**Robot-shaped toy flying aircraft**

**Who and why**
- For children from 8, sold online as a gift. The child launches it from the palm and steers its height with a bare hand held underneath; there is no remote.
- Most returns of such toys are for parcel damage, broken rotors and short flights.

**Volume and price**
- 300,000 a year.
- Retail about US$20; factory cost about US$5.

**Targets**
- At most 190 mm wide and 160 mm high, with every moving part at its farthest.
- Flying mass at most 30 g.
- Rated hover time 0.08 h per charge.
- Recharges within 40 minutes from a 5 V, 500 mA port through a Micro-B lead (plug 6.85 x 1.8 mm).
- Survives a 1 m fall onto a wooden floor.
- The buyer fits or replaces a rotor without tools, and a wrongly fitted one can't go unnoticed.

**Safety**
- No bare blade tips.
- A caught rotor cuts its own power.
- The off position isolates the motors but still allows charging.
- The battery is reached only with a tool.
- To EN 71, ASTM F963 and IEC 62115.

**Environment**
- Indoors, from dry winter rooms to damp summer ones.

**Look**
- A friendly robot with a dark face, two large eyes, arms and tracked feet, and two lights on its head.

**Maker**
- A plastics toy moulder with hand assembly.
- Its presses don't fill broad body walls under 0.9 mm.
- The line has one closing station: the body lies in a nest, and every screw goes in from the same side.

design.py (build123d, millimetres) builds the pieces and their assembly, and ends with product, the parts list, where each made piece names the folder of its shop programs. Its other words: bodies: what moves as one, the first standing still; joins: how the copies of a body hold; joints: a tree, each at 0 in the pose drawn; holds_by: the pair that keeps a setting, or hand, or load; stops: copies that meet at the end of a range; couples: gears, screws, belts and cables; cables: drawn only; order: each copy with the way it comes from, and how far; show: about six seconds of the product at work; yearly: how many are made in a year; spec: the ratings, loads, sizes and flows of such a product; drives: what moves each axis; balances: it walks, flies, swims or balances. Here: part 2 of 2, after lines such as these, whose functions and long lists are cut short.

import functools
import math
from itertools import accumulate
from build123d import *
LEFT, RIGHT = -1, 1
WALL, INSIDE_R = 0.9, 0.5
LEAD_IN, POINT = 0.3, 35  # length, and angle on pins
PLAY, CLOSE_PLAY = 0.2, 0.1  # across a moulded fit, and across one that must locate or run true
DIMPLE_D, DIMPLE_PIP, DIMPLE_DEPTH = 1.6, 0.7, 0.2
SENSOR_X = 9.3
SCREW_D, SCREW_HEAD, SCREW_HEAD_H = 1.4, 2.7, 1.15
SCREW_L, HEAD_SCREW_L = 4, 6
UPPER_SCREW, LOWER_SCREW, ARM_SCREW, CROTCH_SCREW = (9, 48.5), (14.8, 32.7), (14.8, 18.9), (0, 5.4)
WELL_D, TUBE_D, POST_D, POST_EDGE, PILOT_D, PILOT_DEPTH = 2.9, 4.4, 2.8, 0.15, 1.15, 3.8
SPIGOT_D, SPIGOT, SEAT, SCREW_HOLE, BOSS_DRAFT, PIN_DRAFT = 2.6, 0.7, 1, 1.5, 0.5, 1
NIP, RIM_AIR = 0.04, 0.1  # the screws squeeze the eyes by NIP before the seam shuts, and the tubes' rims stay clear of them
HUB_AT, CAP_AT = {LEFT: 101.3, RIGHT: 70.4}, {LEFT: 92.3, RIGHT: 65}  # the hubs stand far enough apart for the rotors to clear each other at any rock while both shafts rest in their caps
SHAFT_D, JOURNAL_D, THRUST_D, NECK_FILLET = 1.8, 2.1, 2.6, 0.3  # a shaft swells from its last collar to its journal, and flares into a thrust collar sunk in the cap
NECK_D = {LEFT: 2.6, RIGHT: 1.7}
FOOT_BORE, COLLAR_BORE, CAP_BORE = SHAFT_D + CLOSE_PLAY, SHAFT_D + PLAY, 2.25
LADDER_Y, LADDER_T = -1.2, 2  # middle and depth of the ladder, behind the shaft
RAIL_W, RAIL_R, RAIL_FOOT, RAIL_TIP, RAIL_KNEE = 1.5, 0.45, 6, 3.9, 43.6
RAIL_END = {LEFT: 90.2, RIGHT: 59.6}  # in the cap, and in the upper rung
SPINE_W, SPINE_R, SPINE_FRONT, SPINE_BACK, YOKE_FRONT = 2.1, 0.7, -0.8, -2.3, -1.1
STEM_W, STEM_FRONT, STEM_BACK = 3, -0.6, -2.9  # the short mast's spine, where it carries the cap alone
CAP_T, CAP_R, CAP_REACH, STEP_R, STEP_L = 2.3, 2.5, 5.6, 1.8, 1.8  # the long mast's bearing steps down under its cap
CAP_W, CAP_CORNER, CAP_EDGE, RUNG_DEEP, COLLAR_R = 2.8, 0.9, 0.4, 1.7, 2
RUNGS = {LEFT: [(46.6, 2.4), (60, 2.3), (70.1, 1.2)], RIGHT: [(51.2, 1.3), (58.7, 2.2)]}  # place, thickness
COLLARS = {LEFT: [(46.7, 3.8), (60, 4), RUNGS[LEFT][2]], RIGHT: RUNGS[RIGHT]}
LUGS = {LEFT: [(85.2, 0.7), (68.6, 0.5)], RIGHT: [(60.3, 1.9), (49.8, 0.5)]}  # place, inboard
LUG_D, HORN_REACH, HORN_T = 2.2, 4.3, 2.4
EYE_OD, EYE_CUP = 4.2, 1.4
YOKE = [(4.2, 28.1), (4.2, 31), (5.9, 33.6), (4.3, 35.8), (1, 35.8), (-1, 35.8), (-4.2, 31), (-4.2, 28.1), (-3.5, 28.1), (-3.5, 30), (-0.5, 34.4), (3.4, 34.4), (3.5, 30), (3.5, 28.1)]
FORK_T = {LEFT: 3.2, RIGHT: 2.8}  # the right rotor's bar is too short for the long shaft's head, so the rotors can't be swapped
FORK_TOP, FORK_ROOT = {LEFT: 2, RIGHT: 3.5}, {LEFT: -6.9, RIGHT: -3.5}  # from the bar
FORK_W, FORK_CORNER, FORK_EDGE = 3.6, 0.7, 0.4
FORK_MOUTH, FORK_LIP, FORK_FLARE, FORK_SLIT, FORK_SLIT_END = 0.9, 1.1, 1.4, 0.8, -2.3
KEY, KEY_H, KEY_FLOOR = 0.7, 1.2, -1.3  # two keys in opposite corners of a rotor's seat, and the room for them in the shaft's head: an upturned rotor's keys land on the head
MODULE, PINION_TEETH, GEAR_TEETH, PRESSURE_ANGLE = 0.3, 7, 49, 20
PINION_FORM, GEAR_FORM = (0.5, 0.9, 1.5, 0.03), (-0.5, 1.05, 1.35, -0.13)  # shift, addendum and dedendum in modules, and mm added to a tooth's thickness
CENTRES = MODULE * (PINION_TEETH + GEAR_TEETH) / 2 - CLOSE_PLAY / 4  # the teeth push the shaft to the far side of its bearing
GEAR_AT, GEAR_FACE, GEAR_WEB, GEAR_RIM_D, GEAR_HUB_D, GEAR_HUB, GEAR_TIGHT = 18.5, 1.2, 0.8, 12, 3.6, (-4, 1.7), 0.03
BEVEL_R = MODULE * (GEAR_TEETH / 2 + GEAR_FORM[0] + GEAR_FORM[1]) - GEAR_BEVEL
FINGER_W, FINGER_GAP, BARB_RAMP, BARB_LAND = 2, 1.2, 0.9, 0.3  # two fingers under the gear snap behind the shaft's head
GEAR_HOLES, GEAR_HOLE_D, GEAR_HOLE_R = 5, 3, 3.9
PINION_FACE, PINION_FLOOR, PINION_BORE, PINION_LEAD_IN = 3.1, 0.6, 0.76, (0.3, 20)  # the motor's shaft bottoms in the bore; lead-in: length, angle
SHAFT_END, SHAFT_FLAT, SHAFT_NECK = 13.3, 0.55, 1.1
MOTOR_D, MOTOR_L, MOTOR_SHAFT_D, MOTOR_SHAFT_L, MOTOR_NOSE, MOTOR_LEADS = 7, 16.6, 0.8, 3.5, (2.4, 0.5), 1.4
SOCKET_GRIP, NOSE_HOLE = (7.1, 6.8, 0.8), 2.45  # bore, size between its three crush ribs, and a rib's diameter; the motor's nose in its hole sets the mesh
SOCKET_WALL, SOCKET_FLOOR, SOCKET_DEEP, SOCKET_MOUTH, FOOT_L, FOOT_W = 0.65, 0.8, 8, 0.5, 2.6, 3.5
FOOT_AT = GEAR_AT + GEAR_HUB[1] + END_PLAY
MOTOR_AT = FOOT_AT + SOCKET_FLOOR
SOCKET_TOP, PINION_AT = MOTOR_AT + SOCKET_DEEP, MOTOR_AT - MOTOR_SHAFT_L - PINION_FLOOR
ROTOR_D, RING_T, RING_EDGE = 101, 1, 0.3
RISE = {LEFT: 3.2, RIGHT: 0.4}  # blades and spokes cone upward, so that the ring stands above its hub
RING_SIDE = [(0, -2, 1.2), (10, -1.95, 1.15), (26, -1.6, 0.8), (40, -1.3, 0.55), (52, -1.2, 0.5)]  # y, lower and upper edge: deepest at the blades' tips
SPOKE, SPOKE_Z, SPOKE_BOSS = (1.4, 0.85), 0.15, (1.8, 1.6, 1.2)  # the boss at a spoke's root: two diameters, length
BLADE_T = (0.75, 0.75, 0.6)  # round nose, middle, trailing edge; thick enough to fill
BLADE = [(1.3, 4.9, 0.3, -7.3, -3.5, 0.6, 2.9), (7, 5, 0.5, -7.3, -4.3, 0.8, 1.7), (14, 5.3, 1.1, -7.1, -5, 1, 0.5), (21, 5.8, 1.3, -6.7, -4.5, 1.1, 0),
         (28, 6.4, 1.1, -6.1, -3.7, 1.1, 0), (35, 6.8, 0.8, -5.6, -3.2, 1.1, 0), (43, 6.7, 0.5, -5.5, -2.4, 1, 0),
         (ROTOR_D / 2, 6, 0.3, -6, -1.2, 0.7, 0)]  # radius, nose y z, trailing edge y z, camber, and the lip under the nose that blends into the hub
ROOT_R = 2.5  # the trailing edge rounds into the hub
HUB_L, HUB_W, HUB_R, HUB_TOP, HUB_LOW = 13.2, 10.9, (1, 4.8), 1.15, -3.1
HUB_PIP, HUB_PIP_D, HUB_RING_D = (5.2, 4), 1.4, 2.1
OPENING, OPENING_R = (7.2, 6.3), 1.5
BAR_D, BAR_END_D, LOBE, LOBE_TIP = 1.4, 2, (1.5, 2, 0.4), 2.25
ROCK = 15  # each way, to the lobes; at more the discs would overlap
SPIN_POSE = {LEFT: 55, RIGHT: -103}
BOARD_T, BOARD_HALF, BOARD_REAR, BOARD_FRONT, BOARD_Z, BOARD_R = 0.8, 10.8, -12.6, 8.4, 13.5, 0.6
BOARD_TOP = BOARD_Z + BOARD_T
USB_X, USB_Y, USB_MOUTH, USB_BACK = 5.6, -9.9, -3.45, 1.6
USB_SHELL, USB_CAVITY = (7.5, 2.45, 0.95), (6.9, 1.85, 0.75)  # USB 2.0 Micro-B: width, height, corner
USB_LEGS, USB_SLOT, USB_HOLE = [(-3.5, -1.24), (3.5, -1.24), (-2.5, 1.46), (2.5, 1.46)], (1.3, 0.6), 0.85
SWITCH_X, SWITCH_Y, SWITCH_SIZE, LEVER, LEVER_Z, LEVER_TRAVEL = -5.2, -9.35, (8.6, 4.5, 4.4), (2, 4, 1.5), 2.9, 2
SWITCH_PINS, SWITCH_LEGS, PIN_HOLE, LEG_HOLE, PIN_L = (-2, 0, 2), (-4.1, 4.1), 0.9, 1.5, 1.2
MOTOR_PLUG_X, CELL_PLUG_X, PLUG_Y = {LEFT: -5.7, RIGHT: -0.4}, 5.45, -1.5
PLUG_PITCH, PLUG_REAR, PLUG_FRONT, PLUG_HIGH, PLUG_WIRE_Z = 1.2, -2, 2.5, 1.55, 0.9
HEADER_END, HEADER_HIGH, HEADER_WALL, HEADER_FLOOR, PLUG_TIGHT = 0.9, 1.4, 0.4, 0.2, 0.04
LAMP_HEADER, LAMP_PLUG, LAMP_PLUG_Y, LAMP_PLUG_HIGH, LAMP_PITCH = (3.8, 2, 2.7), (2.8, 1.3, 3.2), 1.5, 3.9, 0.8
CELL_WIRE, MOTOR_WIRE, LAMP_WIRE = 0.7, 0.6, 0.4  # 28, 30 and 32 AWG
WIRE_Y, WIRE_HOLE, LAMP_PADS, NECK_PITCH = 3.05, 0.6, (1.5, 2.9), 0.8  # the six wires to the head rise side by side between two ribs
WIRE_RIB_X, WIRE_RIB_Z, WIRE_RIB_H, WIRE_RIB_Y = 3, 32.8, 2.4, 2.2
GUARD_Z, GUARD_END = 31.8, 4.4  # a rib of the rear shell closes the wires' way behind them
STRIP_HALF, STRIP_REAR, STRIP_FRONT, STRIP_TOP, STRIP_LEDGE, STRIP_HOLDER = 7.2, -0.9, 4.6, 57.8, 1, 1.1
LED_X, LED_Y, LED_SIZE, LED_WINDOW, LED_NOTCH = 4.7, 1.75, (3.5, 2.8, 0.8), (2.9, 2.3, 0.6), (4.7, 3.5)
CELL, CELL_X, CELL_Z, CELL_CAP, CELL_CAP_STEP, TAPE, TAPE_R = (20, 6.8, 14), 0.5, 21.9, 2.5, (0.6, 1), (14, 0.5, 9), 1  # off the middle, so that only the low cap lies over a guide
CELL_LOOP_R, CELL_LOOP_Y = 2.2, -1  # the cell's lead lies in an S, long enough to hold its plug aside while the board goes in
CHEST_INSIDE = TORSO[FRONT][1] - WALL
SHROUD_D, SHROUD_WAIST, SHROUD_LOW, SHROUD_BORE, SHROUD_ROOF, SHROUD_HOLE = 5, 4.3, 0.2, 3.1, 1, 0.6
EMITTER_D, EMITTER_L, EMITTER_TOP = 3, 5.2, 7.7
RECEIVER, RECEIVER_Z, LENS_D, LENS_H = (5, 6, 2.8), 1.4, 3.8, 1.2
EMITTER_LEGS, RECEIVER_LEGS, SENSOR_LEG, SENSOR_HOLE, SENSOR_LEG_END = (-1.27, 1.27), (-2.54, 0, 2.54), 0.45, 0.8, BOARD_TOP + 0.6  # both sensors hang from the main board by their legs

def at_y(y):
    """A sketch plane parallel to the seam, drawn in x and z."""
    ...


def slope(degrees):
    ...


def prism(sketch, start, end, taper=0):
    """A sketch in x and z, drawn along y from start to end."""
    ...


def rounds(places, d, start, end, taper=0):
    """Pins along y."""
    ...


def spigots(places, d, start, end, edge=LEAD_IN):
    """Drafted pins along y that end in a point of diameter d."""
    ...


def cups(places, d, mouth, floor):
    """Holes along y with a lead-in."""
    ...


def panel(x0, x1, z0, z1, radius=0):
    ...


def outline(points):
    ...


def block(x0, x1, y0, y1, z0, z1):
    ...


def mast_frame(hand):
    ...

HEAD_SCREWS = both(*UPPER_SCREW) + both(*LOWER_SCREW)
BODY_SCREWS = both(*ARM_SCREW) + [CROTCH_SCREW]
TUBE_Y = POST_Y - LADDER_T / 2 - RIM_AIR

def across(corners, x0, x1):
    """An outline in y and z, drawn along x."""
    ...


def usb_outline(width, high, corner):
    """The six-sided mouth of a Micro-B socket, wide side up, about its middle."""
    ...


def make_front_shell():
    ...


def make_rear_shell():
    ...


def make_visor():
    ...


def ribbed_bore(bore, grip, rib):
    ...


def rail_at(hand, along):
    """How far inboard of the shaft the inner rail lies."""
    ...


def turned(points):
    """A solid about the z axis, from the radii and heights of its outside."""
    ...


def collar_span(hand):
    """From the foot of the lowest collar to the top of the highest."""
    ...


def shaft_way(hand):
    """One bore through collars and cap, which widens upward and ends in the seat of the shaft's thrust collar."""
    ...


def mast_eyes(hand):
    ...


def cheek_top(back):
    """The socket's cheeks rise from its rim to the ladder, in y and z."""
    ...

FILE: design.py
def mast(hand):
    """A ladder with the shaft's bearings, and the motor's socket in its foot. The shaft is the z axis."""
    inboard, top, eyes = -hand, CAP_AT[hand], mast_eyes(hand)
    back, front = LADDER_Y - LADDER_T / 2, LADDER_Y + LADDER_T / 2
    socket, lean = MOTOR_D / 2 + SOCKET_WALL, (CENTRES - back) * slope(BOSS_DRAFT)
    with BuildPart() as part:
        # the motor's socket on two cheeks, and the foot bearing between them
        with BuildSketch(Plane.XY.offset(FOOT_AT)):
            with BuildLine():
                Polyline((-socket, CENTRES), (-socket - lean, LADDER_Y), (-socket - lean, back), (socket + lean, back), (socket + lean, LADDER_Y), (socket, CENTRES))
                ThreePointArc((socket, CENTRES), (0, CENTRES + socket), (-socket, CENTRES))
            make_face()
        extrude(amount=SOCKET_TOP + WALL - FOOT_AT)
        add(across([*cheek_top(back), (back, top), (2 * CENTRES, top), (2 * CENTRES, SOCKET_TOP)], -MOTOR_D, MOTOR_D), mode=Mode.SUBTRACT)
        with BuildSketch(Plane.XY.offset(MOTOR_AT)):
            add(outline([(-MOTOR_D / 2, back), (MOTOR_D / 2, back), (MOTOR_D / 2 - lean, CENTRES), (lean - MOTOR_D / 2, CENTRES)]))
            with Locations((0, CENTRES)):
                Circle(socket, mode=Mode.SUBTRACT)
        extrude(amount=SOCKET_TOP, mode=Mode.SUBTRACT)
        add(prism(panel(-FOOT_W / 2, FOOT_W / 2, MOTOR_AT - SOCKET_FLOOR / 2, FOOT_AT + FOOT_L), CENTRES - MOTOR_D / 2 + SOCKET_WALL / 2, back, BOSS_DRAFT))
        # yoke, and two eyes: a cup for the shell's post in front, a spigot for its tube behind
        add(prism(outline([(inboard * u, s) for u, s in YOKE]), back, YOKE_FRONT))
        add(prism(panel(hand * socket, eyes[1][0], FOOT_AT, eyes[1][1] + EYE_OD / 2 - PLAY), back, YOKE_FRONT))
        add(rounds(eyes, EYE_OD, back, LADDER_Y + EYE_CUP))
        add(spigots(eyes, SPIGOT_D, back, back - RIM_AIR - SPIGOT - NIP))
        # the spine behind the shaft, and the inner rail
        for start, end, face in ((YOKE[4][1] - 1, collar_span(hand)[0], YOKE_FRONT), (collar_span(hand)[0], top - CAP_T, SPINE_FRONT)):
            with BuildSketch(Plane.XY.offset(start)) as spine:
                add(panel(-SPINE_W / 2, SPINE_W / 2, SPINE_BACK, face))
                fillet(spine.vertices().group_by(Axis.Y)[0], SPINE_R)
            extrude(amount=end - start)
        for along, u in ((eyes[0][1] + POST_D / 2, abs(eyes[0][0])), (RAIL_KNEE, RAIL_FOOT), (RAIL_END[hand], RAIL_TIP)):
            with BuildSketch(Plane.XY.offset(along)):
                with Locations((inboard * u, LADDER_Y)):
                    RectangleRounded(RAIL_W, LADDER_T, RAIL_R)
        loft(ruled=True)
        # rungs, collars and the cap with the top bearing
        for along, thick in RUNGS[hand]:
            add(block(0, inboard * rail_at(hand, along), LADDER_Y - RUNG_DEEP / 2, LADDER_Y + RUNG_DEEP / 2, along - thick / 2, along + thick / 2))
        for along, long in COLLARS[hand]:
            with BuildSketch(Plane.XY.offset(along - long / 2)):
                with Locations((0, LADDER_Y / 2)):
                    SlotCenterToCenter(-LADDER_Y, 2 * COLLAR_R, rotation=90)
            extrude(amount=long)
        for along, u in LUGS[hand]:
            add(rounds([(inboard * u, along)], LUG_D, SPINE_BACK + 0.1, YOKE_FRONT))
        if hand == RIGHT:
            along = RUNGS[hand][-1][0]
            with BuildSketch(at_y(front - 0.1)):
                with Locations((HORN_REACH / 2, along)):
                    SlotOverall(HORN_REACH, HORN_T)
            extrude(amount=LADDER_T + 0.2)
            with BuildSketch(Plane.XY.offset(along)) as stem:
                add(panel(-STEM_W / 2, STEM_W / 2, STEM_BACK, STEM_FRONT))
                fillet(stem.vertices().group_by(Axis.Y)[0], SPINE_R)
            extrude(amount=top - CAP_T - along)
        else:
            with BuildSketch(Plane.XY.offset(top - CAP_T)):
                with Locations((0, LADDER_Y / 2)):
                    SlotCenterToCenter(-LADDER_Y, 2 * STEP_R, rotation=90)
            extrude(amount=-STEP_L)
        with BuildSketch(Plane.XY.offset(top - CAP_T)):
            with Locations((0, LADDER_Y / 2)):
                SlotCenterToCenter(-LADDER_Y, 2 * CAP_R, rotation=90)
            add(panel(0, inboard * CAP_REACH, LADDER_Y - CAP_W / 2, LADDER_Y + CAP_W / 2, CAP_CORNER))
        extrude(amount=CAP_T)
        fillet(part.edges().group_by(Axis.Z)[-1], CAP_EDGE)
        # bores; the shaft's point leads it into the foot bearing
        add([shaft_way(hand), turned([(FOOT_BORE / 2, FOOT_AT), (FOOT_BORE / 2, FOOT_AT + FOOT_L)])], mode=Mode.SUBTRACT)
        with BuildSketch(Plane((0, CENTRES, MOTOR_AT))):
            add(ribbed_bore(*SOCKET_GRIP))
        extrude(amount=SOCKET_TOP, mode=Mode.SUBTRACT)
        with Locations((0, CENTRES)):
            add(turned([(NOSE_HOLE / 2, FOOT_AT), (NOSE_HOLE / 2, MOTOR_AT - PLAY), (NOSE_HOLE / 2 + PLAY, MOTOR_AT)]), mode=Mode.SUBTRACT)
            add(turned([(SOCKET_GRIP[1] / 2 - 0.05, SOCKET_TOP - SOCKET_MOUTH), (SOCKET_GRIP[0] / 2 + 0.1, SOCKET_TOP)]), mode=Mode.SUBTRACT)
        add([cups(eyes, POST_D + CLOSE_PLAY, LADDER_Y + EYE_CUP, LADDER_Y), rounds(eyes, SCREW_HOLE, LADDER_Y, back - 1)], mode=Mode.SUBTRACT)
    return part.part


def make_long_mast():
    return mast(LEFT)


def make_short_mast():
    return mast(RIGHT)


def shaft_head(hand):
    """A block with rounded corners, slotted to snap on the rotor's bar, which is the x axis."""
    top, root = FORK_TOP[hand], FORK_ROOT[hand]
    with BuildPart() as head:
        with BuildSketch(Plane.XY.offset(root)):
            RectangleRounded(FORK_T[hand], FORK_W, FORK_CORNER)
        extrude(amount=top - root)
        fillet(head.edges().group_by(Axis.Z)[-1] + head.edges().group_by(Axis.Z)[0], FORK_EDGE)
        with BuildSketch(Plane.YZ):
            Circle((BAR_D + CLOSE_PLAY) / 2)
            with Locations((0, FORK_SLIT_END / 2)):
                SlotOverall(-FORK_SLIT_END, FORK_SLIT, rotation=90)
            mouth = [(FORK_MOUTH / 2, 0), (FORK_MOUTH / 2, FORK_LIP), (FORK_FLARE / 2, top)]
            add(outline(mouth + [(-y, z) for y, z in mouth[::-1]]))
        extrude(amount=FORK_W, both=True, mode=Mode.SUBTRACT)
        for way in (1, -1):  # room for the rotor's keys
            add(block(way * (FORK_T[hand] / 2 - KEY), way * FORK_T[hand], 0, way * FORK_W, KEY_FLOOR, top + KEY), mode=Mode.SUBTRACT)
    return head.part


def shaft(hand):
    """A rotor shaft: a flat and two notches for the gear at its foot, and at its top a neck and a head."""
    top, root, neck = CAP_AT[hand], HUB_AT[hand] + FORK_ROOT[hand], NECK_D[hand] / 2
    flare = top - LEAD_IN - (CAP_BORE - JOURNAL_D) / 2
    with BuildPart() as part:
        with BuildSketch(Plane.XZ) as profile:
            add(outline([(0, SHAFT_END), (SHAFT_D / 2, SHAFT_END), (SHAFT_D / 2, collar_span(hand)[1]), (JOURNAL_D / 2, top - CAP_T), (JOURNAL_D / 2, flare),
                         (THRUST_D / 2, flare + (THRUST_D - JOURNAL_D) / 2), (THRUST_D / 2, top), (neck, top + PLAY), (neck, root + FORK_EDGE), (0, root + FORK_EDGE)]))
            fillet(profile.vertices().sort_by_distance((JOURNAL_D / 2, flare))[0], NECK_FILLET)
        revolve()
        with Locations((0, 0, HUB_AT[hand])):
            add(shaft_head(hand))
        # the gear's seat
        add(block(SHAFT_FLAT, SHAFT_D, -SHAFT_D, SHAFT_D, 0, GEAR_AT + GEAR_HUB[1]), mode=Mode.SUBTRACT)
        chamfer(part.edges().group_by(Axis.Z)[0], LEAD_IN)
        notch = GEAR_AT + GEAR_HUB[0]
        for way in (1, -1):
            add(block(-SHAFT_D, SHAFT_D, way * SHAFT_NECK / 2, way * SHAFT_D, notch - CLOSE_PLAY, notch + BARB_LAND + BARB_RAMP + PLAY), mode=Mode.SUBTRACT)
    return part.part


def make_long_shaft():
    return shaft(LEFT)


def make_short_shaft():
    return shaft(RIGHT)


def toothed(teeth, shift, addendum, dedendum, thicker):
    """An involute wheel with a tooth on +x."""
    pitch, angle = MODULE * teeth / 2, math.radians(PRESSURE_ANGLE)
    base, root, tip = pitch * math.cos(angle), pitch + MODULE * (shift - dedendum), pitch + MODULE * (shift + addendum)
    involute = lambda a: math.tan(a) - a
    half = lambda r: (MODULE * (math.pi / 2 + 2 * shift * math.tan(angle)) + thicker) / (2 * pitch) + involute(angle) - involute(math.acos(min(base / r, 1)))
    point = lambda r, a: (r * math.cos(a), r * math.sin(a))
    start, step = max(base, root), 2 * math.pi / teeth
    with BuildSketch() as sketch:
        with BuildLine():
            for k in range(teeth):
                for way in (-1, 1):
                    ThreePointArc(*[point(r, k * step + way * half(r)) for r in (start, (start + tip) / 2, tip)])
                    if root < start:
                        Line(point(root, k * step + way * half(root)), point(start, k * step + way * half(start)))
                Line(point(tip, k * step - half(tip)), point(tip, k * step + half(tip)))
                Line(point(root, k * step + half(root)), point(root, (k + 1) * step - half(root)))
        make_face()
    return sketch.sketch


def gear_bore():
    """A tight bore with a flat and a lead-in, which narrows to a barb on each finger."""
    land, mouth = GEAR_HUB[0] + BARB_LAND, GEAR_HUB[1] - LEAD_IN
    with BuildPart() as part:
        with BuildSketch(Plane.XY.offset(land)):
            Circle((SHAFT_D - GEAR_TIGHT) / 2)
            add(panel(SHAFT_FLAT, SHAFT_D, -SHAFT_D, SHAFT_D), mode=Mode.SUBTRACT)
        extrude(amount=mouth - land)
        extrude(part.faces().sort_by(Axis.Z)[-1], amount=LEAD_IN, taper=-POINT)
        with BuildSketch(Plane.YZ):
            for way in (1, -1):
                add(outline([(way * SHAFT_NECK / 2, land), (way * COLLAR_BORE / 2, land), (way * COLLAR_BORE / 2, land + BARB_RAMP)]))
        extrude(amount=SHAFT_D, both=True, mode=Mode.SUBTRACT)
    return part.part


def make_gear():
    with BuildPart() as gear:
        extrude(toothed(GEAR_TEETH, *GEAR_FORM), amount=GEAR_FACE)
        Cone(BEVEL_R, BEVEL_R + GEAR_FACE, GEAR_FACE, align=UP, mode=Mode.INTERSECT)
        with BuildSketch(Plane.XY.offset(GEAR_WEB)):
            Circle(GEAR_RIM_D / 2)
        extrude(amount=GEAR_FACE, mode=Mode.SUBTRACT)
        with BuildSketch():
            Circle(GEAR_HUB_D / 2)
        extrude(amount=GEAR_HUB[1])
        with BuildSketch():
            RectangleRounded(FINGER_W, GEAR_HUB_D, FINGER_W / 4)
            Rectangle(FINGER_W, FINGER_GAP + 2 * GEAR_HUB[0] * slope(PIN_DRAFT), mode=Mode.SUBTRACT)
        extrude(amount=GEAR_HUB[0], taper=PIN_DRAFT)
        add(gear_bore(), mode=Mode.SUBTRACT)
        with PolarLocations(GEAR_HOLE_R, GEAR_HOLES):
            Hole(GEAR_HOLE_D / 2)
    return gear.part


def make_pinion():
    with BuildPart() as pinion:
        extrude(toothed(PINION_TEETH, *PINION_FORM), amount=PINION_FACE)
        long, angle = PINION_LEAD_IN
        add(turned([(PINION_BORE / 2, PINION_FLOOR), (PINION_BORE / 2, PINION_FACE - long), (PINION_BORE / 2 + long * slope(angle), PINION_FACE)]), mode=Mode.SUBTRACT)
    return pinion.part


def coned(hand, radius):
    """How far a blade has risen at that radius."""
    return RISE[hand] * max(radius - HUB_L / 2, 0) / (ROTOR_D / 2 - HUB_L / 2)


def blade_line(hand, row, way=0):
    """Nose, middle and trailing edge of a blade's section in y and z: its upper side (1), its lower side (-1) or its mean line."""
    radius, y0, z0, y1, z1, camber, lip = row
    points = [(y0, z0 - lip * (1 - way) / 2), ((y0 + y1) / 2, (z0 + z1) / 2 + camber), (y1, z1)]
    slopes = [(z0 - z1 + bend * camber) / (y0 - y1) for bend in (-4, 0, 4)]
    return [(y, z + way * thick / 2 * math.hypot(1, rise) + coned(hand, radius)) for (y, z), thick, rise in zip(points, BLADE_T, slopes)]


def blade(hand):
    """The blade on +x of a rotor that turns anticlockwise."""
    with BuildPart() as part:
        for row in BLADE:
            upper, mean, lower = [blade_line(hand, row, way) for way in (1, 0, -1)]
            with BuildSketch(Plane.YZ.offset(row[0])):
                with BuildLine():
                    ThreePointArc(*upper)
                    Line(upper[2], lower[2])
                    ThreePointArc(*lower[::-1])
                    ThreePointArc(lower[0], (mean[0][0] + BLADE_T[0] / 2, mean[0][1]), upper[0])
                make_face()
        loft()
        Cylinder((ROTOR_D - RING_T) / 2, HUB_L, mode=Mode.INTERSECT)
        # the root's rounded corner
        root, side, trail = HUB_L / 2 - HUB_R[1], -HUB_W / 2, BLADE[0][3] - PLAY
        with BuildSketch():
            with BuildLine():
                Polyline((root + ROOT_R, trail), (root + ROOT_R, -HUB_W), (0, -HUB_W), (0, side), (root, side))
                RadiusArc((root, side), (root + ROOT_R, trail), -ROOT_R)
            make_face()
        extrude(amount=HUB_L, both=True, mode=Mode.SUBTRACT)
    return part.part

def hub_plate(hand):
    """The hub reaches down into each blade's root."""
    with BuildPart() as under:
        for row in BLADE[:2]:
            nose, middle, trail = blade_line(hand, row)
            with BuildSketch(Plane.YZ.offset(row[0])):
                with BuildLine():
                    ThreePointArc(nose, middle, trail)
                    Polyline(trail, (trail[0], -HUB_W), (HUB_W, -HUB_W), (HUB_W, nose[1]), nose)
                make_face()
        loft()
    with BuildPart() as part:
        with BuildSketch(Plane.XY.offset(HUB_TOP)) as plan:
            Rectangle(HUB_L, HUB_W)
            fillet([v for v in plan.vertices() if v.X * v.Y > 0], HUB_R[0])
            fillet([v for v in plan.vertices() if v.X * v.Y < 0], HUB_R[1])
        extrude(amount=-HUB_W / 2)
        with BuildSketch(Plane.XY.offset(HUB_LOW)):
            Rectangle(2 * BLADE[0][0], 2 * HUB_W)
        extrude(amount=-HUB_W, mode=Mode.SUBTRACT)
        with PolarLocations(0, 2):
            add(under.part, mode=Mode.SUBTRACT)
    return part.part


def guard_ring():
    with BuildPart() as ring:
        with BuildSketch():
            Circle(ROTOR_D / 2)
            Circle(ROTOR_D / 2 - RING_T, mode=Mode.SUBTRACT)
        extrude(amount=HUB_W / 2, both=True)
        rows = [(-y, low, high) for y, low, high in RING_SIDE[:0:-1]] + RING_SIDE
        with BuildSketch(Plane.YZ):
            with BuildLine():
                lower, upper = Spline([(y, z) for y, z, _ in rows]), Spline([(y, z) for y, _, z in rows])
                Line(lower @ 0, upper @ 0)
                Line(lower @ 1, upper @ 1)
            make_face()
        extrude(amount=ROTOR_D, both=True, mode=Mode.INTERSECT)
        fillet(ring.edges().filter_by(GeomType.LINE, reverse=True), RING_EDGE)
    return ring.part


def spoke_ends(hand):
    """Radius and height of a spoke, at the hub and in the ring."""
    return (HUB_W / 2 - PLAY, SPOKE_Z), ((ROTOR_D - RING_T) / 2, RISE[hand] - PLAY / 2)


def spoke(hand):
    """The oval spoke on +y, with the boss at its root."""
    start, end = [Vector(0, *p) for p in spoke_ends(hand)]
    across = Plane(start, x_dir=(1, 0, 0), z_dir=end - start)
    with BuildPart() as part:
        with BuildSketch(across):
            Ellipse(SPOKE[0] / 2, SPOKE[1] / 2)
        extrude(amount=(end - start).length)
        with Locations(across):
            Cone(SPOKE_BOSS[0] / 2, SPOKE_BOSS[1] / 2, SPOKE_BOSS[2], align=(Align.CENTER, Align.CENTER, Align.MIN))
    return part.part


def fork_seat(hand):
    """The bar that the shaft's head snaps on, two shoulders that centre the rotor there, and two lobes that stop its rocking."""
    with BuildPart() as part:
        with BuildSketch(Plane.XY.offset(HUB_LOW)):
            with Locations(*[(0, way * (LOBE_TIP + LOBE[1] / 2)) for way in (1, -1)]):
                RectangleRounded(*LOBE)
        extrude(amount=HUB_TOP - HUB_LOW)
        for way in (1, -1):  # each lobe is bevelled below, to lie flat on the head
            Box(OPENING[0], FORK_W, HUB_L, rotation=(way * ROCK, 0, 0), mode=Mode.SUBTRACT)
        with BuildSketch(Plane.YZ.offset((FORK_T[hand] + CLOSE_PLAY) / 2)):
            Circle(BAR_END_D / 2)
        mirror(extrude(amount=(OPENING[0] + 1 - FORK_T[hand]) / 2), about=Plane.YZ)
        Cylinder(BAR_D / 2, OPENING[0], rotation=(0, 90, 0))
        for way in (1, -1):  # keys; the right rotor is mirrored later, and its keys with it
            add(block(way * ((FORK_T[hand] + CLOSE_PLAY) / 2 - KEY), way * (OPENING[0] + 1) / 2, 0, -way * hand * FORK_W / 2, -KEY_H / 2, KEY_H / 2))
    return part.part


def rotor(hand):
    """Ring, blades, spokes and hub, drawn to turn anticlockwise, seen from above."""
    with BuildPart() as part:
        add(hub_plate(hand))
        with PolarLocations(0, 2):
            add(blade(hand))
            add(spoke(hand))
        with Locations((0, 0, RISE[hand])):
            add(guard_ring())
        with BuildSketch():
            RectangleRounded(*OPENING, OPENING_R)
        extrude(amount=HUB_W, both=True, mode=Mode.SUBTRACT)
        with BuildSketch(Plane.XY.offset(HUB_TOP)):
            with Locations(*[(way * HUB_PIP[0], way * HUB_PIP[1]) for way in (1, -1)]):
                Circle(HUB_RING_D / 2)
                Circle(HUB_PIP_D / 2, mode=Mode.SUBTRACT)
        extrude(amount=-DIMPLE_DEPTH, mode=Mode.SUBTRACT)
        add(fork_seat(hand))
    return part.part


def make_left_rotor():
    """Turns anticlockwise, seen from above."""
    return rotor(LEFT)


def make_right_rotor():
    """Turns clockwise, seen from above."""
    with BuildPart() as part:
        mirror(rotor(RIGHT), about=Plane.XZ)
    return part.part


def make_main_board():
    with BuildPart() as board:
        with BuildSketch():
            add(panel(-BOARD_HALF, BOARD_HALF, BOARD_REAR, BOARD_FRONT, BOARD_R))
        extrude(amount=BOARD_T)
        with Locations(*[(x, WIRE_Y) for x in LAMP_PADS]):
            Hole(WIRE_HOLE / 2)
        with Locations(*[(SENSOR_X, y) for y in EMITTER_LEGS], *[(-SENSOR_X, y) for y in RECEIVER_LEGS]):
            Hole(SENSOR_HOLE / 2)
        with Locations(*[(SWITCH_X + x, SWITCH_Y) for x in SWITCH_PINS]):
            Hole(PIN_HOLE / 2)
        with Locations(*[(SWITCH_X + x, SWITCH_Y) for x in SWITCH_LEGS]):
            Hole(LEG_HOLE / 2)
        with BuildSketch():
            with Locations(*[(USB_X + x, USB_Y + y) for x, y in USB_LEGS[:2]]):
                SlotOverall(*USB_SLOT, rotation=90)
            with Locations(*[(USB_X + x, USB_Y + y) for x, y in USB_LEGS[2:]]):
                Circle(USB_HOLE / 2)
        extrude(amount=BOARD_T, mode=Mode.SUBTRACT)
    return board.part


def make_crown_board():
    with BuildPart() as board:
        with BuildSketch():
            add(panel(-STRIP_HALF, STRIP_HALF, STRIP_REAR, STRIP_FRONT, BOARD_R))
        extrude(amount=BOARD_T)
    return board.part


def make_shroud():
    """Soft black boot, closed over the emitter's back so that its light leaves only downward; the sole of the right track closes round its waist."""
    waist, tube = SHROUD_WAIST / 2, SHROUD_D / 2
    with BuildPart() as shroud:
        add(turned([(waist, SHROUD_LOW), (waist, WALL + CLOSE_PLAY), (tube, WALL + CLOSE_PLAY + LEAD_IN), (tube, EMITTER_TOP + SHROUD_ROOF)]))
        add(turned([(SHROUD_BORE / 2 + LEAD_IN / 2, SHROUD_LOW), (SHROUD_BORE / 2, SHROUD_LOW + LEAD_IN), (SHROUD_BORE / 2, EMITTER_TOP)]), mode=Mode.SUBTRACT)
        with Locations(*[(0, y, EMITTER_TOP + SHROUD_ROOF) for y in EMITTER_LEGS]):
            Hole(SHROUD_HOLE / 2, SHROUD_ROOF)
    return shroud.part


def make_tape():
    with BuildPart() as tape:
        with BuildSketch():
            RectangleRounded(TAPE[0], TAPE[2], TAPE_R)
        extrude(amount=TAPE[1])
    return tape.part


# Bought parts
UP = (Align.CENTER, Align.CENTER, Align.MIN)
DOWN = (Align.CENTER, Align.CENTER, Align.MAX)


def make_motor_can():
    with BuildPart() as can:
        Cylinder(MOTOR_D / 2, MOTOR_L, align=DOWN)
        fillet(can.edges().group_by(Axis.Z)[-1], 0.4)
        Cylinder(MOTOR_NOSE[0] / 2, MOTOR_NOSE[1], align=UP)
        with Locations((0, 0, -MOTOR_L)):
            with PolarLocations(MOTOR_D / 2, 4, 45):
                Box(1, 0.6, 1.2, mode=Mode.SUBTRACT)  # crimps over the end cap
        with Locations((0, 0, MOTOR_NOSE[1])):
            Cylinder(MOTOR_SHAFT_D / 2 + 0.03, MOTOR_L - 1.5, align=DOWN, mode=Mode.SUBTRACT)
    return can.part


def make_motor_shaft():
    with BuildPart() as part:
        with Locations((0, 0, MOTOR_SHAFT_L)):
            Cylinder(MOTOR_SHAFT_D / 2, MOTOR_SHAFT_L + MOTOR_L - 2.1, align=DOWN)
        chamfer(part.edges().group_by(Axis.Z)[-1], 0.1)
    return part.part


def make_screw(long):
    with BuildPart() as screw:
        Cylinder(SCREW_HEAD / 2, SCREW_HEAD_H, align=UP)
        fillet(screw.edges().group_by(Axis.Z)[-1], 0.55)
        Cylinder(SCREW_D / 2, long, align=DOWN)
        chamfer(screw.edges().group_by(Axis.Z)[0], 0.45)
        with Locations((0, 0, SCREW_HEAD_H)):
            for turn in (45, 135):
                Box(1.6, 0.4, 1.4, rotation=(0, 0, turn), mode=Mode.SUBTRACT)  # cross recess
    return screw.part


def make_switch_body():
    long, deep, high = SWITCH_SIZE
    with BuildPart() as body:
        Box(long, deep, high, align=UP)
        with Locations((0, -deep / 2, LEVER_Z)):
            Box(LEVER[0] + LEVER_TRAVEL, 2, LEVER[2] + 0.2, mode=Mode.SUBTRACT)
        with Locations(*[(x, 0) for x in SWITCH_PINS]):
            Box(0.6, 0.4, PIN_L, align=DOWN)
        with Locations(*[(x, 0) for x in SWITCH_LEGS]):
            Box(0.3, 1.1, PIN_L, align=DOWN)
    return body.part


def make_switch_lever():
    """At OFF."""
    with BuildPart() as lever:
        with Locations((-LEVER_TRAVEL / 2, -SWITCH_SIZE[1] / 2 + 0.95, LEVER_Z)):
            Box(LEVER[0], LEVER[1] + 0.95, LEVER[2], align=(Align.CENTER, Align.MAX, Align.CENTER))
        with Locations(*[(-LEVER_TRAVEL / 2 + x, -SWITCH_SIZE[1] / 2 - LEVER[1], LEVER_Z) for x in (-0.4, 0.4)]):
            Box(0.3, 0.4, LEVER[2], mode=Mode.SUBTRACT)  # grip
    return lever.part


def make_usb_socket():
    with BuildPart() as socket:
        middle = Pos(0, USB_SHELL[1] / 2)
        add(prism(middle * usb_outline(*USB_SHELL), USB_BACK, USB_MOUTH))
        add(prism(middle * usb_outline(*USB_CAVITY), USB_MOUTH + 3.6, USB_MOUTH), mode=Mode.SUBTRACT)
        add(block(-2.5, 2.5, USB_MOUTH + 0.8, USB_BACK - 1, 1.3, 1.9))  # tongue
        for x, y in USB_LEGS:
            with Locations((x, y, USB_SHELL[2])):
                Box(0.25, 0.6, USB_SHELL[2] + BOARD_T, align=DOWN)
    return socket.part


def make_led():
    with BuildPart() as led:
        Box(*LED_SIZE, align=UP)
        with BuildSketch(Plane.XY.offset(LED_SIZE[2])):
            RectangleRounded(*LED_WINDOW)
        extrude(amount=-0.05, mode=Mode.SUBTRACT)
    return led.part


def make_emitter():  # T-1 lamp without a flange
    with BuildPart() as led:
        Cylinder(EMITTER_D / 2, EMITTER_L, align=DOWN)
        fillet(led.edges().group_by(Axis.Z)[0], EMITTER_D / 2 - 0.1)
        with Locations(*[(0, y) for y in EMITTER_LEGS]):
            Box(SENSOR_LEG, SENSOR_LEG, SENSOR_LEG_END - EMITTER_TOP, align=UP)
    return led.part


def make_receiver():
    with BuildPart() as receiver:
        Cylinder(LENS_D / 2, LENS_H, align=DOWN)
        fillet(receiver.edges().group_by(Axis.Z)[0], LENS_H - 0.2)
        Box(*RECEIVER, align=UP)
        with Locations(*[(0, y) for y in RECEIVER_LEGS]):
            Box(SENSOR_LEG, SENSOR_LEG, SENSOR_LEG_END - RECEIVER_Z, align=UP)
    return receiver.part


def header_pocket(poles, high, grow=0):
    half, wall = poles * PLUG_PITCH / 2 + HEADER_END - HEADER_WALL + grow, HEADER_WALL - grow
    return block(-half, half, PLUG_REAR + wall, PLUG_FRONT - wall, HEADER_FLOOR, high)


def make_header(poles):
    half = poles * PLUG_PITCH / 2
    with BuildPart() as header:
        add(block(-half - HEADER_END, half + HEADER_END, PLUG_REAR, PLUG_FRONT, 0, HEADER_HIGH))
        add(header_pocket(poles, HEADER_HIGH), mode=Mode.SUBTRACT)
        add(block(-half, half, 0, PLUG_FRONT, PLUG_WIRE_Z - CELL_WIRE / 2, HEADER_HIGH), mode=Mode.SUBTRACT)  # the wires' way, which keys the plug
    return header.part


def make_plug(poles):
    half = poles * PLUG_PITCH / 2 - CLOSE_PLAY
    with BuildPart() as plug:
        add(header_pocket(poles, PLUG_HIGH, PLUG_TIGHT / 2))
        chamfer(plug.edges().group_by(Axis.Z)[0], HEADER_FLOOR)
        add(block(-half, half, 0, PLUG_FRONT, PLUG_WIRE_Z - CELL_WIRE / 2, PLUG_HIGH))
    return plug.part


def make_lamp_header():
    with BuildPart() as header:
        Box(*LAMP_HEADER, align=DOWN)
        with Locations((0, 0, LAMP_PLUG[2] - LAMP_PLUG_HIGH)):
            Box(LAMP_PLUG[0] - PLUG_TIGHT, LAMP_PLUG[1] - PLUG_TIGHT, LAMP_PLUG[2], align=DOWN, mode=Mode.SUBTRACT)
    return header.part


def make_lamp_plug():
    with BuildPart() as plug:
        with Locations((0, 0, -LAMP_PLUG_HIGH)):
            Box(*LAMP_PLUG, align=UP)
        chamfer(plug.edges().group_by(Axis.Z)[-1], LEAD_IN)
    return plug.part


def make_cell():  # pouch with its protection board under tape at the +x end
    with BuildPart() as cell:
        with Locations((-CELL_CAP / 2, 0)):
            Box(CELL[0] - CELL_CAP, CELL[1], CELL[2])
        fillet(cell.edges().filter_by(Axis.X), 1.5)
        fillet(cell.faces().sort_by(Axis.X)[0].edges(), 0.7)
        with Locations(((CELL[0] - CELL_CAP) / 2, 0)):
            Box(CELL_CAP, CELL[1] - 2 * CELL_CAP_STEP[0], CELL[2] - 2 * CELL_CAP_STEP[1])
        fillet(cell.faces().sort_by(Axis.X)[-1].edges(), 0.6)
    return cell.part


# Places. The soles are the lowest points.
BASE = Pos(0, 0, 0)
MAST = {hand: BASE * mast_frame(hand) for hand in (LEFT, RIGHT)}
SHAFT = {hand: MAST[hand] * Rot(0, 0, SPIN_POSE[hand]) for hand in MAST}
ROTOR = {hand: SHAFT[hand] * Pos(0, 0, HUB_AT[hand]) * Rot(-ROCK, 0, 0) for hand in MAST}  # at rest each lies on a lobe
MOTOR = {hand: MAST[hand] * Pos(0, CENTRES, MOTOR_AT) * Rot(180, 0, 0) for hand in MAST}
RATIO = GEAR_TEETH / PINION_TEETH
PINION = {hand: MAST[hand] * Pos(0, CENTRES, PINION_AT) * Rot(0, 0, 270 + 180 / PINION_TEETH - RATIO * (SPIN_POSE[hand] - 90)) for hand in MAST}
SWITCH = BASE * Pos(SWITCH_X, SWITCH_Y, BOARD_TOP)
MOTOR_HEADER = {hand: BASE * Pos(x, PLUG_Y, BOARD_TOP) for hand, x in MOTOR_PLUG_X.items()}
CELL_HEADER, CROWN_HEADER = BASE * Pos(CELL_PLUG_X, PLUG_Y, BOARD_TOP), BASE * Pos(0, LAMP_PLUG_Y, STRIP_TOP - BOARD_T)
CELL_Y = CHEST_INSIDE - TAPE[1] - CELL[1] / 2

if __name__ == "__main__":
    gear, pinion, can, motor_shaft, led = make_gear(), make_pinion(), make_motor_can(), make_motor_shaft(), make_led()
    header, plug, screw, head_screw = make_header(2), make_plug(2), make_screw(SCREW_L), make_screw(HEAD_SCREW_L)
    assembly = Compound(children=[
        BASE * make_front_shell(),  # Front shell-1
        BASE * make_rear_shell(),  # Rear shell-1
        BASE * make_visor(),  # Visor-1
        MAST[LEFT] * make_long_mast(),  # Long mast-1
        MAST[RIGHT] * make_short_mast(),  # Short mast-1
        SHAFT[LEFT] * make_long_shaft(),  # Long shaft-1
        SHAFT[RIGHT] * make_short_shaft(),  # Short shaft-1
        ROTOR[LEFT] * make_left_rotor(),  # Left rotor-1
        ROTOR[RIGHT] * make_right_rotor(),  # Right rotor-1
        *[SHAFT[hand] * Pos(0, 0, GEAR_AT) * gear for hand in MAST],  # Gear
        *[PINION[hand] * pinion for hand in MAST],  # Pinion
        *[MOTOR[hand] * can for hand in MAST],  # Motor can
        *[MOTOR[hand] * motor_shaft for hand in MAST],  # Motor shaft
        BASE * Pos(0, 0, BOARD_Z) * make_main_board(),  # Main board-1
        SWITCH * make_switch_body(),  # Switch body-1
        SWITCH * make_switch_lever(),  # Switch lever-1
        BASE * Pos(USB_X, USB_Y, BOARD_TOP) * make_usb_socket(),  # USB socket-1
        *[MOTOR_HEADER[hand] * header for hand in MAST],  # Motor socket
        *[MOTOR_HEADER[hand] * plug for hand in MAST],  # Motor plug
        CELL_HEADER * make_header(3),  # Cell socket-1
        CELL_HEADER * make_plug(3),  # Cell plug-1
        BASE * Pos(0, 0, STRIP_TOP - BOARD_T) * make_crown_board(),  # Crown board-1
        CROWN_HEADER * make_lamp_header(),  # Lamp socket-1
        CROWN_HEADER * make_lamp_plug(),  # Lamp plug-1
        BASE * Pos(-LED_X, LED_Y, STRIP_TOP) * led,  # Green LED-1
        BASE * Pos(LED_X, LED_Y, STRIP_TOP) * led,  # Pink LED-1
        BASE * Pos(CELL_X, CELL_Y, CELL_Z) * make_cell(),  # Cell-1
        BASE * Pos(0, CHEST_INSIDE, CELL_Z) * Rot(90, 0, 0) * make_tape(),  # Foam tape-1
        BASE * Pos(SENSOR_X, 0, 0) * make_shroud(),  # Emitter shroud-1
        BASE * Pos(SENSOR_X, 0, EMITTER_TOP) * make_emitter(),  # Infrared emitter-1
        BASE * Pos(-SENSOR_X, 0, RECEIVER_Z) * make_receiver(),  # Infrared receiver-1
        *[BASE * Pos(x, TUBE_Y - SPIGOT - SEAT, z) * Rot(90, 0, 0) * head_screw for x, z in HEAD_SCREWS],  # Head screw
        *[BASE * Pos(x, -SPIGOT - SEAT, z) * Rot(90, 0, 0) * screw for x, z in BODY_SCREWS],  # Screw
    ])


def point(place, *p):
    return [round(v, 3) for v in (place * Pos(*p)).position]


def heading(place, *p):
    return [round(v, 5) for v in (place * Pos(*p)).position - place.position]


def wire(d, colour, *way):
    """Hook-up wire through points of the figure, each with its heading."""
    return {"d": d, "finish": colour + " pvc", "through": [["figure", point(BASE, *p), list(Vector(*to).normalized())] for p, to in way]}


RISING, FALLING, FORWARD, BEHIND = [0, 0, 1], [0, 0, -1], [0, 1, 0], [0, -1, 0]
PLUG_MOUTH = (PLUG_Y + PLUG_FRONT, BOARD_TOP + PLUG_WIRE_Z)


def up_the_neck(lane):
    """Lanes 0 to 5, from the left: behind the cell, then forward over it and up past the guard's end."""
    ahead = GUARD_END + MOTOR_WIRE
    return [(((lane - 2.5) * NECK_PITCH, y, WIRE_RIB_Z + high), RISING) for y, high in ((WIRE_Y, -6), (ahead, -1), (ahead, 2))]


def motor_wire(hand, pole, colour):
    """From its plug up the neck, in a slack bow behind the face, over the upper post and down into the motor's end cap."""
    x, y, z = point(mast_frame(hand), 0, CENTRES - hand * pole * MOTOR_LEADS, MOTOR_AT + MOTOR_L)
    plug_x, bend = MOTOR_PLUG_X[hand] + pole * PLUG_PITCH / 2, WIRE_Y - PLUG_MOUTH[0]
    return wire(MOTOR_WIRE, colour, ((plug_x, *PLUG_MOUTH), FORWARD), ((plug_x, WIRE_Y, PLUG_MOUTH[1] + bend), RISING), *up_the_neck(1.5 + hand + pole / 2),
                ((hand * 3 + pole * NECK_PITCH / 2, y + 4, z - 7), (hand * 0.3, 0, 1)), ((hand * UPPER_SCREW[0], y, z + 3), (hand, -0.3, 0.25)), ((x - hand * 2.3, y, z + 3.5), (hand, 0, 0)),
                ((x, y, z), heading(mast_frame(hand), 0, 0, -1)))


def lamp_wire(pole, colour):
    """From the main board up the neck, and in a slack bow to the plug under the crown board."""
    x, end = pole * LAMP_PITCH / 2, STRIP_TOP - BOARD_T - LAMP_PLUG_HIGH
    return wire(LAMP_WIRE, colour, ((LAMP_PADS[pole > 0], WIRE_Y, BOARD_TOP), RISING), *up_the_neck(4.5 + pole / 2), ((x, -LAMP_PLUG_Y, (WIRE_RIB_Z + end) / 2 + 1), RISING), ((x, LAMP_PLUG_Y, end), RISING))


def cell_wire(pole, colour):
    """From the cell's protection board in an S down to its plug."""
    (y, z), r = PLUG_MOUTH, CELL_LOOP_R
    start, end = CELL_X + (CELL[0] - CELL_CAP) / 2 + pole * CELL_CAP / 3, CELL_PLUG_X + pole * PLUG_PITCH
    middle = (start + end) / 2
    return wire(CELL_WIRE, colour, ((start, CELL_Y - CELL[1] / 2 + CELL_CAP_STEP[0], z + 4 * r), BEHIND), ((middle, CELL_LOOP_Y, z + 4 * r), BEHIND), ((middle, CELL_LOOP_Y - r, z + 3 * r), FALLING),
                ((middle, CELL_LOOP_Y, z + 2 * r), FORWARD), ((middle, y, z + 2 * r), FORWARD), (((middle + end) / 2, y + r, z + r), (end - middle, 0, -math.pi * r)), ((end, y, z), BEHIND))


def drive_steps(hand, name, n):
    along = heading(MAST[hand], 0, 0, 1)
    against = [-v for v in along]
    return [{"group": f"drive {n}", "steps": [{"put": [f"{name} mast-1"]}, {"put": [f"Motor can-{n}", f"Motor shaft-{n}"], "from": along, "travel": HUB_AT[hand] - PINION_AT},
                                              {"put": [f"Pinion-{n}"], "from": against, "travel": 6}, {"put": [f"{name} shaft-1"], "from": along, "travel": HUB_AT[hand] - SHAFT_END},
                                              {"put": [f"Gear-{n}"], "from": against, "travel": 9}]},
            {"put": [f"@drive {n}"], "from": BEHIND, "travel": 22},
            plug_step(f"Motor plug-{n}", RISING)]


def plug_step(copy, way):
    return {"put": [copy], "path": [[5 * v for v in way], [0, -16, 0]]}


SIDES = [(LEFT, "left", "Long", 1), (RIGHT, "right", "Short", 2)]
# The air sets the speed: a rotor hovers at 4300 rpm and 1.8 mN m, just under rated, and reaches 5200 rpm, 1.4 times that lift, from 3.7 V behind the 0.4 ohm of cell and board.
# The peak is what a motor gives on half of the 3 A that the board lets through.
MOTOR_RATED, MOTOR_PEAK, MESH_EFFICIENCY, TOP_RPM = 0.00031, 0.0007, 0.9, 5200  # N m at 0.74 A and at 1.5 A
MOTOR_NAME = "coreless motor 7 x 16.6, shaft 0.8, 3.7 V 2.7 W, 63000 rpm"
SWITCH_NAME = "slide switch SK12D07, SPDT, right angle, 12 V 0.1 A, pins clipped"
SHELL_WHITE, NATURAL = "#e4e0e4 plastic", "#efe9e6 plastic"
product = {
    "name": "Twin-rotor flying robot toy",
    "yearly": 300000,
    "pieces": {
        "Front shell": {"folder": "front_shell", "material": "ABS", "finish": SHELL_WHITE},
        "Rear shell": {"folder": "rear_shell", "material": "ABS", "finish": SHELL_WHITE},
        "Visor": {"folder": "visor", "material": "ABS", "finish": "black plastic"},
        "Long mast": {"folder": "long_mast", "material": "PA6", "finish": NATURAL},
        "Short mast": {"folder": "short_mast", "material": "PA6", "finish": NATURAL},
        "Long shaft": {"folder": "long_shaft", "material": "acetal (POM)", "finish": NATURAL},
        "Short shaft": {"folder": "short_shaft", "material": "acetal (POM)", "finish": NATURAL},
        "Left rotor": {"folder": "left_rotor", "material": "PP", "finish": NATURAL},
        "Right rotor": {"folder": "right_rotor", "material": "PP", "finish": NATURAL},
        "Gear": {"folder": "gear", "material": "acetal (POM)", "finish": "white plastic"},
        "Pinion": {"folder": "pinion", "material": "PA6", "finish": "white plastic"},
        "Main board": {"folder": "main_board", "material": "FR4", "finish": "green plastic"},
        "Crown board": {"folder": "crown_board", "material": "FR4", "finish": "white plastic"},
        "Emitter shroud": {"folder": "emitter_shroud", "material": "TPE", "finish": "black rubber"},
        "Foam tape": {"folder": "foam_tape", "material": "foam", "finish": "black foam"},
        "Motor can": {"bought": MOTOR_NAME, "material": "steel, nickel plated", "finish": "nickel", "grams": 2.4},
        "Motor shaft": {"bought": MOTOR_NAME, "material": "stainless steel", "finish": "steel", "grams": 0.1},
        "Switch body": {"bought": SWITCH_NAME, "material": "zinc steel", "finish": "zinc steel", "grams": 0.3},
        "Switch lever": {"bought": SWITCH_NAME, "material": "pom", "finish": "black plastic", "grams": 0.04},
        "USB socket": {"bought": "USB Micro-B socket, right angle, 5 V 1.8 A", "material": "stainless steel", "finish": "nickel", "inside": "black plastic", "grams": 0.2},
        "Green LED": {"bought": "LED 2835 green, 3 V 20 mA 0.06 W", "material": "PA6", "finish": "#d9d6cf plastic", "grams": 0.02},
        "Pink LED": {"bought": "LED 2835 pink, 3 V 20 mA 0.06 W", "material": "PA6", "finish": "#ff9466 plastic", "grams": 0.02},
        "Cell": {"bought": "lithium polymer pouch cell 681420, 3.7 V, 110 mAh, 35C discharge, 3C fast charge, with 4 A protection board and 10k NTC thermistor in the pack", "material": "foil pouch, lithium polymer", "finish": "silver foil", "grams": 3.2},
        "Motor socket": {"bought": "connector header Molex Pico-EZmate 78171-0002, 2 poles, 3 A", "material": "PA6", "finish": "black plastic", "grams": 0.03},
        "Motor plug": {"bought": "connector plug Molex Pico-EZmate 78172-0002, 2 poles, 3 A", "material": "PA6", "finish": "white plastic", "grams": 0.03},
        "Cell socket": {"bought": "connector header Molex Pico-EZmate 78171-0003, 3 poles, 3 A", "material": "PA6", "finish": "black plastic", "grams": 0.04},
        "Cell plug": {"bought": "connector plug Molex Pico-EZmate 78172-0003, 3 poles, 3 A", "material": "PA6", "finish": "white plastic", "grams": 0.04},
        "Lamp socket": {"bought": "connector header JST BM02B-SURS-TF, 2 poles, 0.5 A", "material": "PA6", "finish": "white plastic", "grams": 0.02},
        "Lamp plug": {"bought": "connector plug JST 02SUR-32S, 2 poles, 0.5 A", "material": "PA6", "finish": "white plastic", "grams": 0.02},
        "Infrared emitter": {"bought": "infrared LED 3 mm, without flange, 940 nm, 1.3 V 20 mA 0.03 W", "material": "epoxy", "finish": "clear", "grams": 0.08},
        "Infrared receiver": {"bought": "infrared receiver module 38 kHz, 2.7 to 5.5 V", "material": "epoxy", "finish": "black plastic", "grams": 0.2},
        "Head screw": {"bought": f"TAPPING {SCREW_D}x{HEAD_SCREW_L}", "finish": "nickel"},
        "Screw": {"bought": f"TAPPING {SCREW_D}x{SCREW_L}", "finish": "nickel"},
    },
    "bodies": {
        "figure": ["Front shell-1"],
        "left shaft": ["Long shaft-1", "Gear-1"], "right shaft": ["Short shaft-1", "Gear-2"],
        "left armature": ["Motor shaft-1", "Pinion-1"], "right armature": ["Motor shaft-2", "Pinion-2"],
        "left rotor": ["Left rotor-1"], "right rotor": ["Right rotor-1"],
        "switch lever": ["Switch lever-1"],
    },
    "joins": [
        ["Visor-1", "Front shell-1", "glue"], ["Foam tape-1", "Front shell-1", "glue"], ["Cell-1", "Foam tape-1", "glue"],
        ["Switch body-1", "Main board-1", "solder"], ["USB socket-1", "Main board-1", "solder"], ["Green LED-1", "Crown board-1", "solder"], ["Pink LED-1", "Crown board-1", "solder"],
        ["Infrared emitter-1", "Emitter shroud-1", "press"], ["Infrared emitter-1", "Main board-1", "solder"], ["Infrared receiver-1", "Main board-1", "solder"],
        *[join for name, n, board in (("Motor", 1, "Main"), ("Motor", 2, "Main"), ("Cell", 1, "Main"), ("Lamp", 1, "Crown"))
          for join in ([f"{name} socket-{n}", f"{board} board-1", "solder"], [f"{name} plug-{n}", f"{name} socket-{n}", "press"])],
        # A rotor's snap only keeps its bar in the fork, where it stays free to rock
        *[join for _, side, name, n in SIDES for join in ([f"Gear-{n}", f"{name} shaft-1", "snap"], [f"Pinion-{n}", f"Motor shaft-{n}", "press"], [f"Motor can-{n}", f"{name} mast-1", "press"],
                                                          [f"{side.title()} rotor-1", f"{name} shaft-1", "snap"])],
    ],
    "joints": [
        *[joint for hand, side, _, _ in SIDES for joint in (
            {"name": f"{side} spin", "type": "hinge", "on": "figure", "moves": f"{side} shaft", "at": point(MAST[hand], 0, 0, FOOT_AT + FOOT_L / 2), "axis": heading(MAST[hand], 0, 0, 1)},
            {"name": f"{side} motor", "type": "hinge", "on": "figure", "moves": f"{side} armature", "at": point(MOTOR[hand], 0, 0, 0), "axis": heading(MAST[hand], 0, 0, 1)},
            {"name": f"{side} rock", "type": "hinge", "on": f"{side} shaft", "moves": f"{side} rotor", "at": point(ROTOR[hand], 0, 0, 0), "axis": heading(ROTOR[hand], 1, 0, 0),
             "range": [0, 2 * ROCK], "holds_by": "load"})],
        {"name": "switch", "type": "slide", "on": "figure", "moves": "switch lever", "at": point(SWITCH, 0, 0, LEVER_Z), "axis": [1, 0, 0], "range": [0, LEVER_TRAVEL], "holds_by": ["Switch body-1", "Switch lever-1"]},
    ],
    "stops": [
        *[{"joint": f"{side} rock", "at": end, "between": [f"{side.title()} rotor-1", f"{name} shaft-1"]} for _, side, name, _ in SIDES for end in (0, 2 * ROCK)],
        *[{"joint": "switch", "at": end, "between": ["Switch lever-1", "Switch body-1"]} for end in (0, LEVER_TRAVEL)],
    ],
    "couples": [{"follows": f"{side} motor", "drive": f"{side} spin", "ratio": -RATIO, "between": [f"Pinion-{n}", f"Gear-{n}"]} for _, side, _, n in SIDES],
    "drives": [{"joint": f"{side} spin", "by": [f"Motor can-{n}", f"Motor shaft-{n}"], "rated": round(MOTOR_RATED * RATIO * MESH_EFFICIENCY, 5), "peak": round(MOTOR_PEAK * RATIO * MESH_EFFICIENCY, 5),
                "speed": TOP_RPM * 6, "brake": False} for _, side, _, n in SIDES],
    "balances": True,
    # Rails: VBUS, 5 V 0.27 A from the USB socket to the charger, which stops while the cell's thermistor reads under 0 or over 45 C.
    # VBAT: 3.7 V from the cell by a three-pole plug, 1.1 A in hover, 1.8 A at full throttle and 3 A at most; the pack's own protection trips at 4 A.
    # VSW: VBAT behind a 12 A P-channel MOSFET that the slide switch turns on; OFF cuts motors, controller, lamps and sensors, and leaves charging.
    # Left and right motor: VSW and a 5 A low-side MOSFET, made for a gate on one cell, with a freewheel diode each, by a plug and two wires up the neck; the one with white and black leads is the anticlockwise type.
    # Both return through a shunt to the controller's comparator, which cuts each pulse at 3 A and stops the motors when a rotor is caught. No brakes or encoders.
    # Crown lamps: a controller pin, 15 mA, by two wires up the neck and a plug. Emitter: a controller pin at 38 kHz, 17 mA, by its legs.
    # Receiver: filtered VSW and a controller input, by its legs.
    "cables": [
        motor_wire(LEFT, -1, "black"), motor_wire(LEFT, 1, "white"), motor_wire(RIGHT, -1, "blue"), motor_wire(RIGHT, 1, "red"),
        lamp_wire(-1, "black"), lamp_wire(1, "red"),
        cell_wire(-1, "yellow"), cell_wire(0, "black"), cell_wire(1, "red"),
    ],
    # Each plug comes on its lead, and is pressed in once both ends of that lead are in place; the cell's goes in last
    "order": [
        {"put": ["Front shell-1"]},
        {"put": ["Visor-1"], "from": FORWARD, "travel": 8},
        {"put": ["Foam tape-1"], "from": BEHIND, "travel": 22},
        {"put": ["Cell-1"], "from": BEHIND, "travel": 22},
        {"group": "crown lamps", "steps": [{"put": ["Crown board-1"]}, {"put": ["Green LED-1", "Pink LED-1"], "from": RISING, "travel": 4}, {"put": ["Lamp socket-1"], "from": FALLING, "travel": 4}]},
        {"put": ["@crown lamps"], "from": BEHIND, "travel": 14},
        {"group": "emitter", "steps": [{"put": ["Emitter shroud-1"]}, {"put": ["Infrared emitter-1"], "from": FALLING, "travel": 18}]},
        {"group": "controller", "steps": [{"put": ["Main board-1"]}, {"put": ["USB socket-1", "Motor socket-1", "Motor socket-2", "Cell socket-1"], "from": RISING, "travel": 4},
                                          {"put": ["Switch body-1", "Switch lever-1"], "from": RISING, "travel": 4},
                                          {"put": ["@emitter"], "from": FALLING, "travel": 4}, {"put": ["Infrared receiver-1"], "from": FALLING, "travel": 4}]},
        {"put": ["@controller"], "from": BEHIND, "travel": 14},
        plug_step("Lamp plug-1", FALLING),
        *[step for hand, _, name, n in SIDES for step in drive_steps(hand, name, n)],
        plug_step("Cell plug-1", RISING),
        {"put": ["Rear shell-1"], "from": BEHIND, "travel": 22},
        {"put": [f"Head screw-{n + 1}" for n in range(len(HEAD_SCREWS))] + [f"Screw-{n + 1}" for n in range(len(BODY_SCREWS))], "from": BEHIND, "travel": 18},
        *[{"put": [f"{side.title()} rotor-1"], "from": heading(MAST[hand], 0, 0, 1), "travel": 12} for hand, side, _, _ in SIDES],
    ],
    "show": [
        {"move": {"switch": LEVER_TRAVEL}, "seconds": 0.4},
        {"light": True, "seconds": 0.5},
        {"move": {"left spin": 90, "right spin": -90, "left rock": ROCK, "right rock": ROCK}, "seconds": 1.1},
        {"move": {"left spin": 450, "right spin": -450}, "seconds": 1, "steady": True},
        {"move": {"left spin": 2520, "right spin": -2520}, "seconds": 3, "steady": True},
    ],
    "spec": {"grams": 24, "volts": 3.7, "watts": 4.3, "run_hours": 0.08},
}
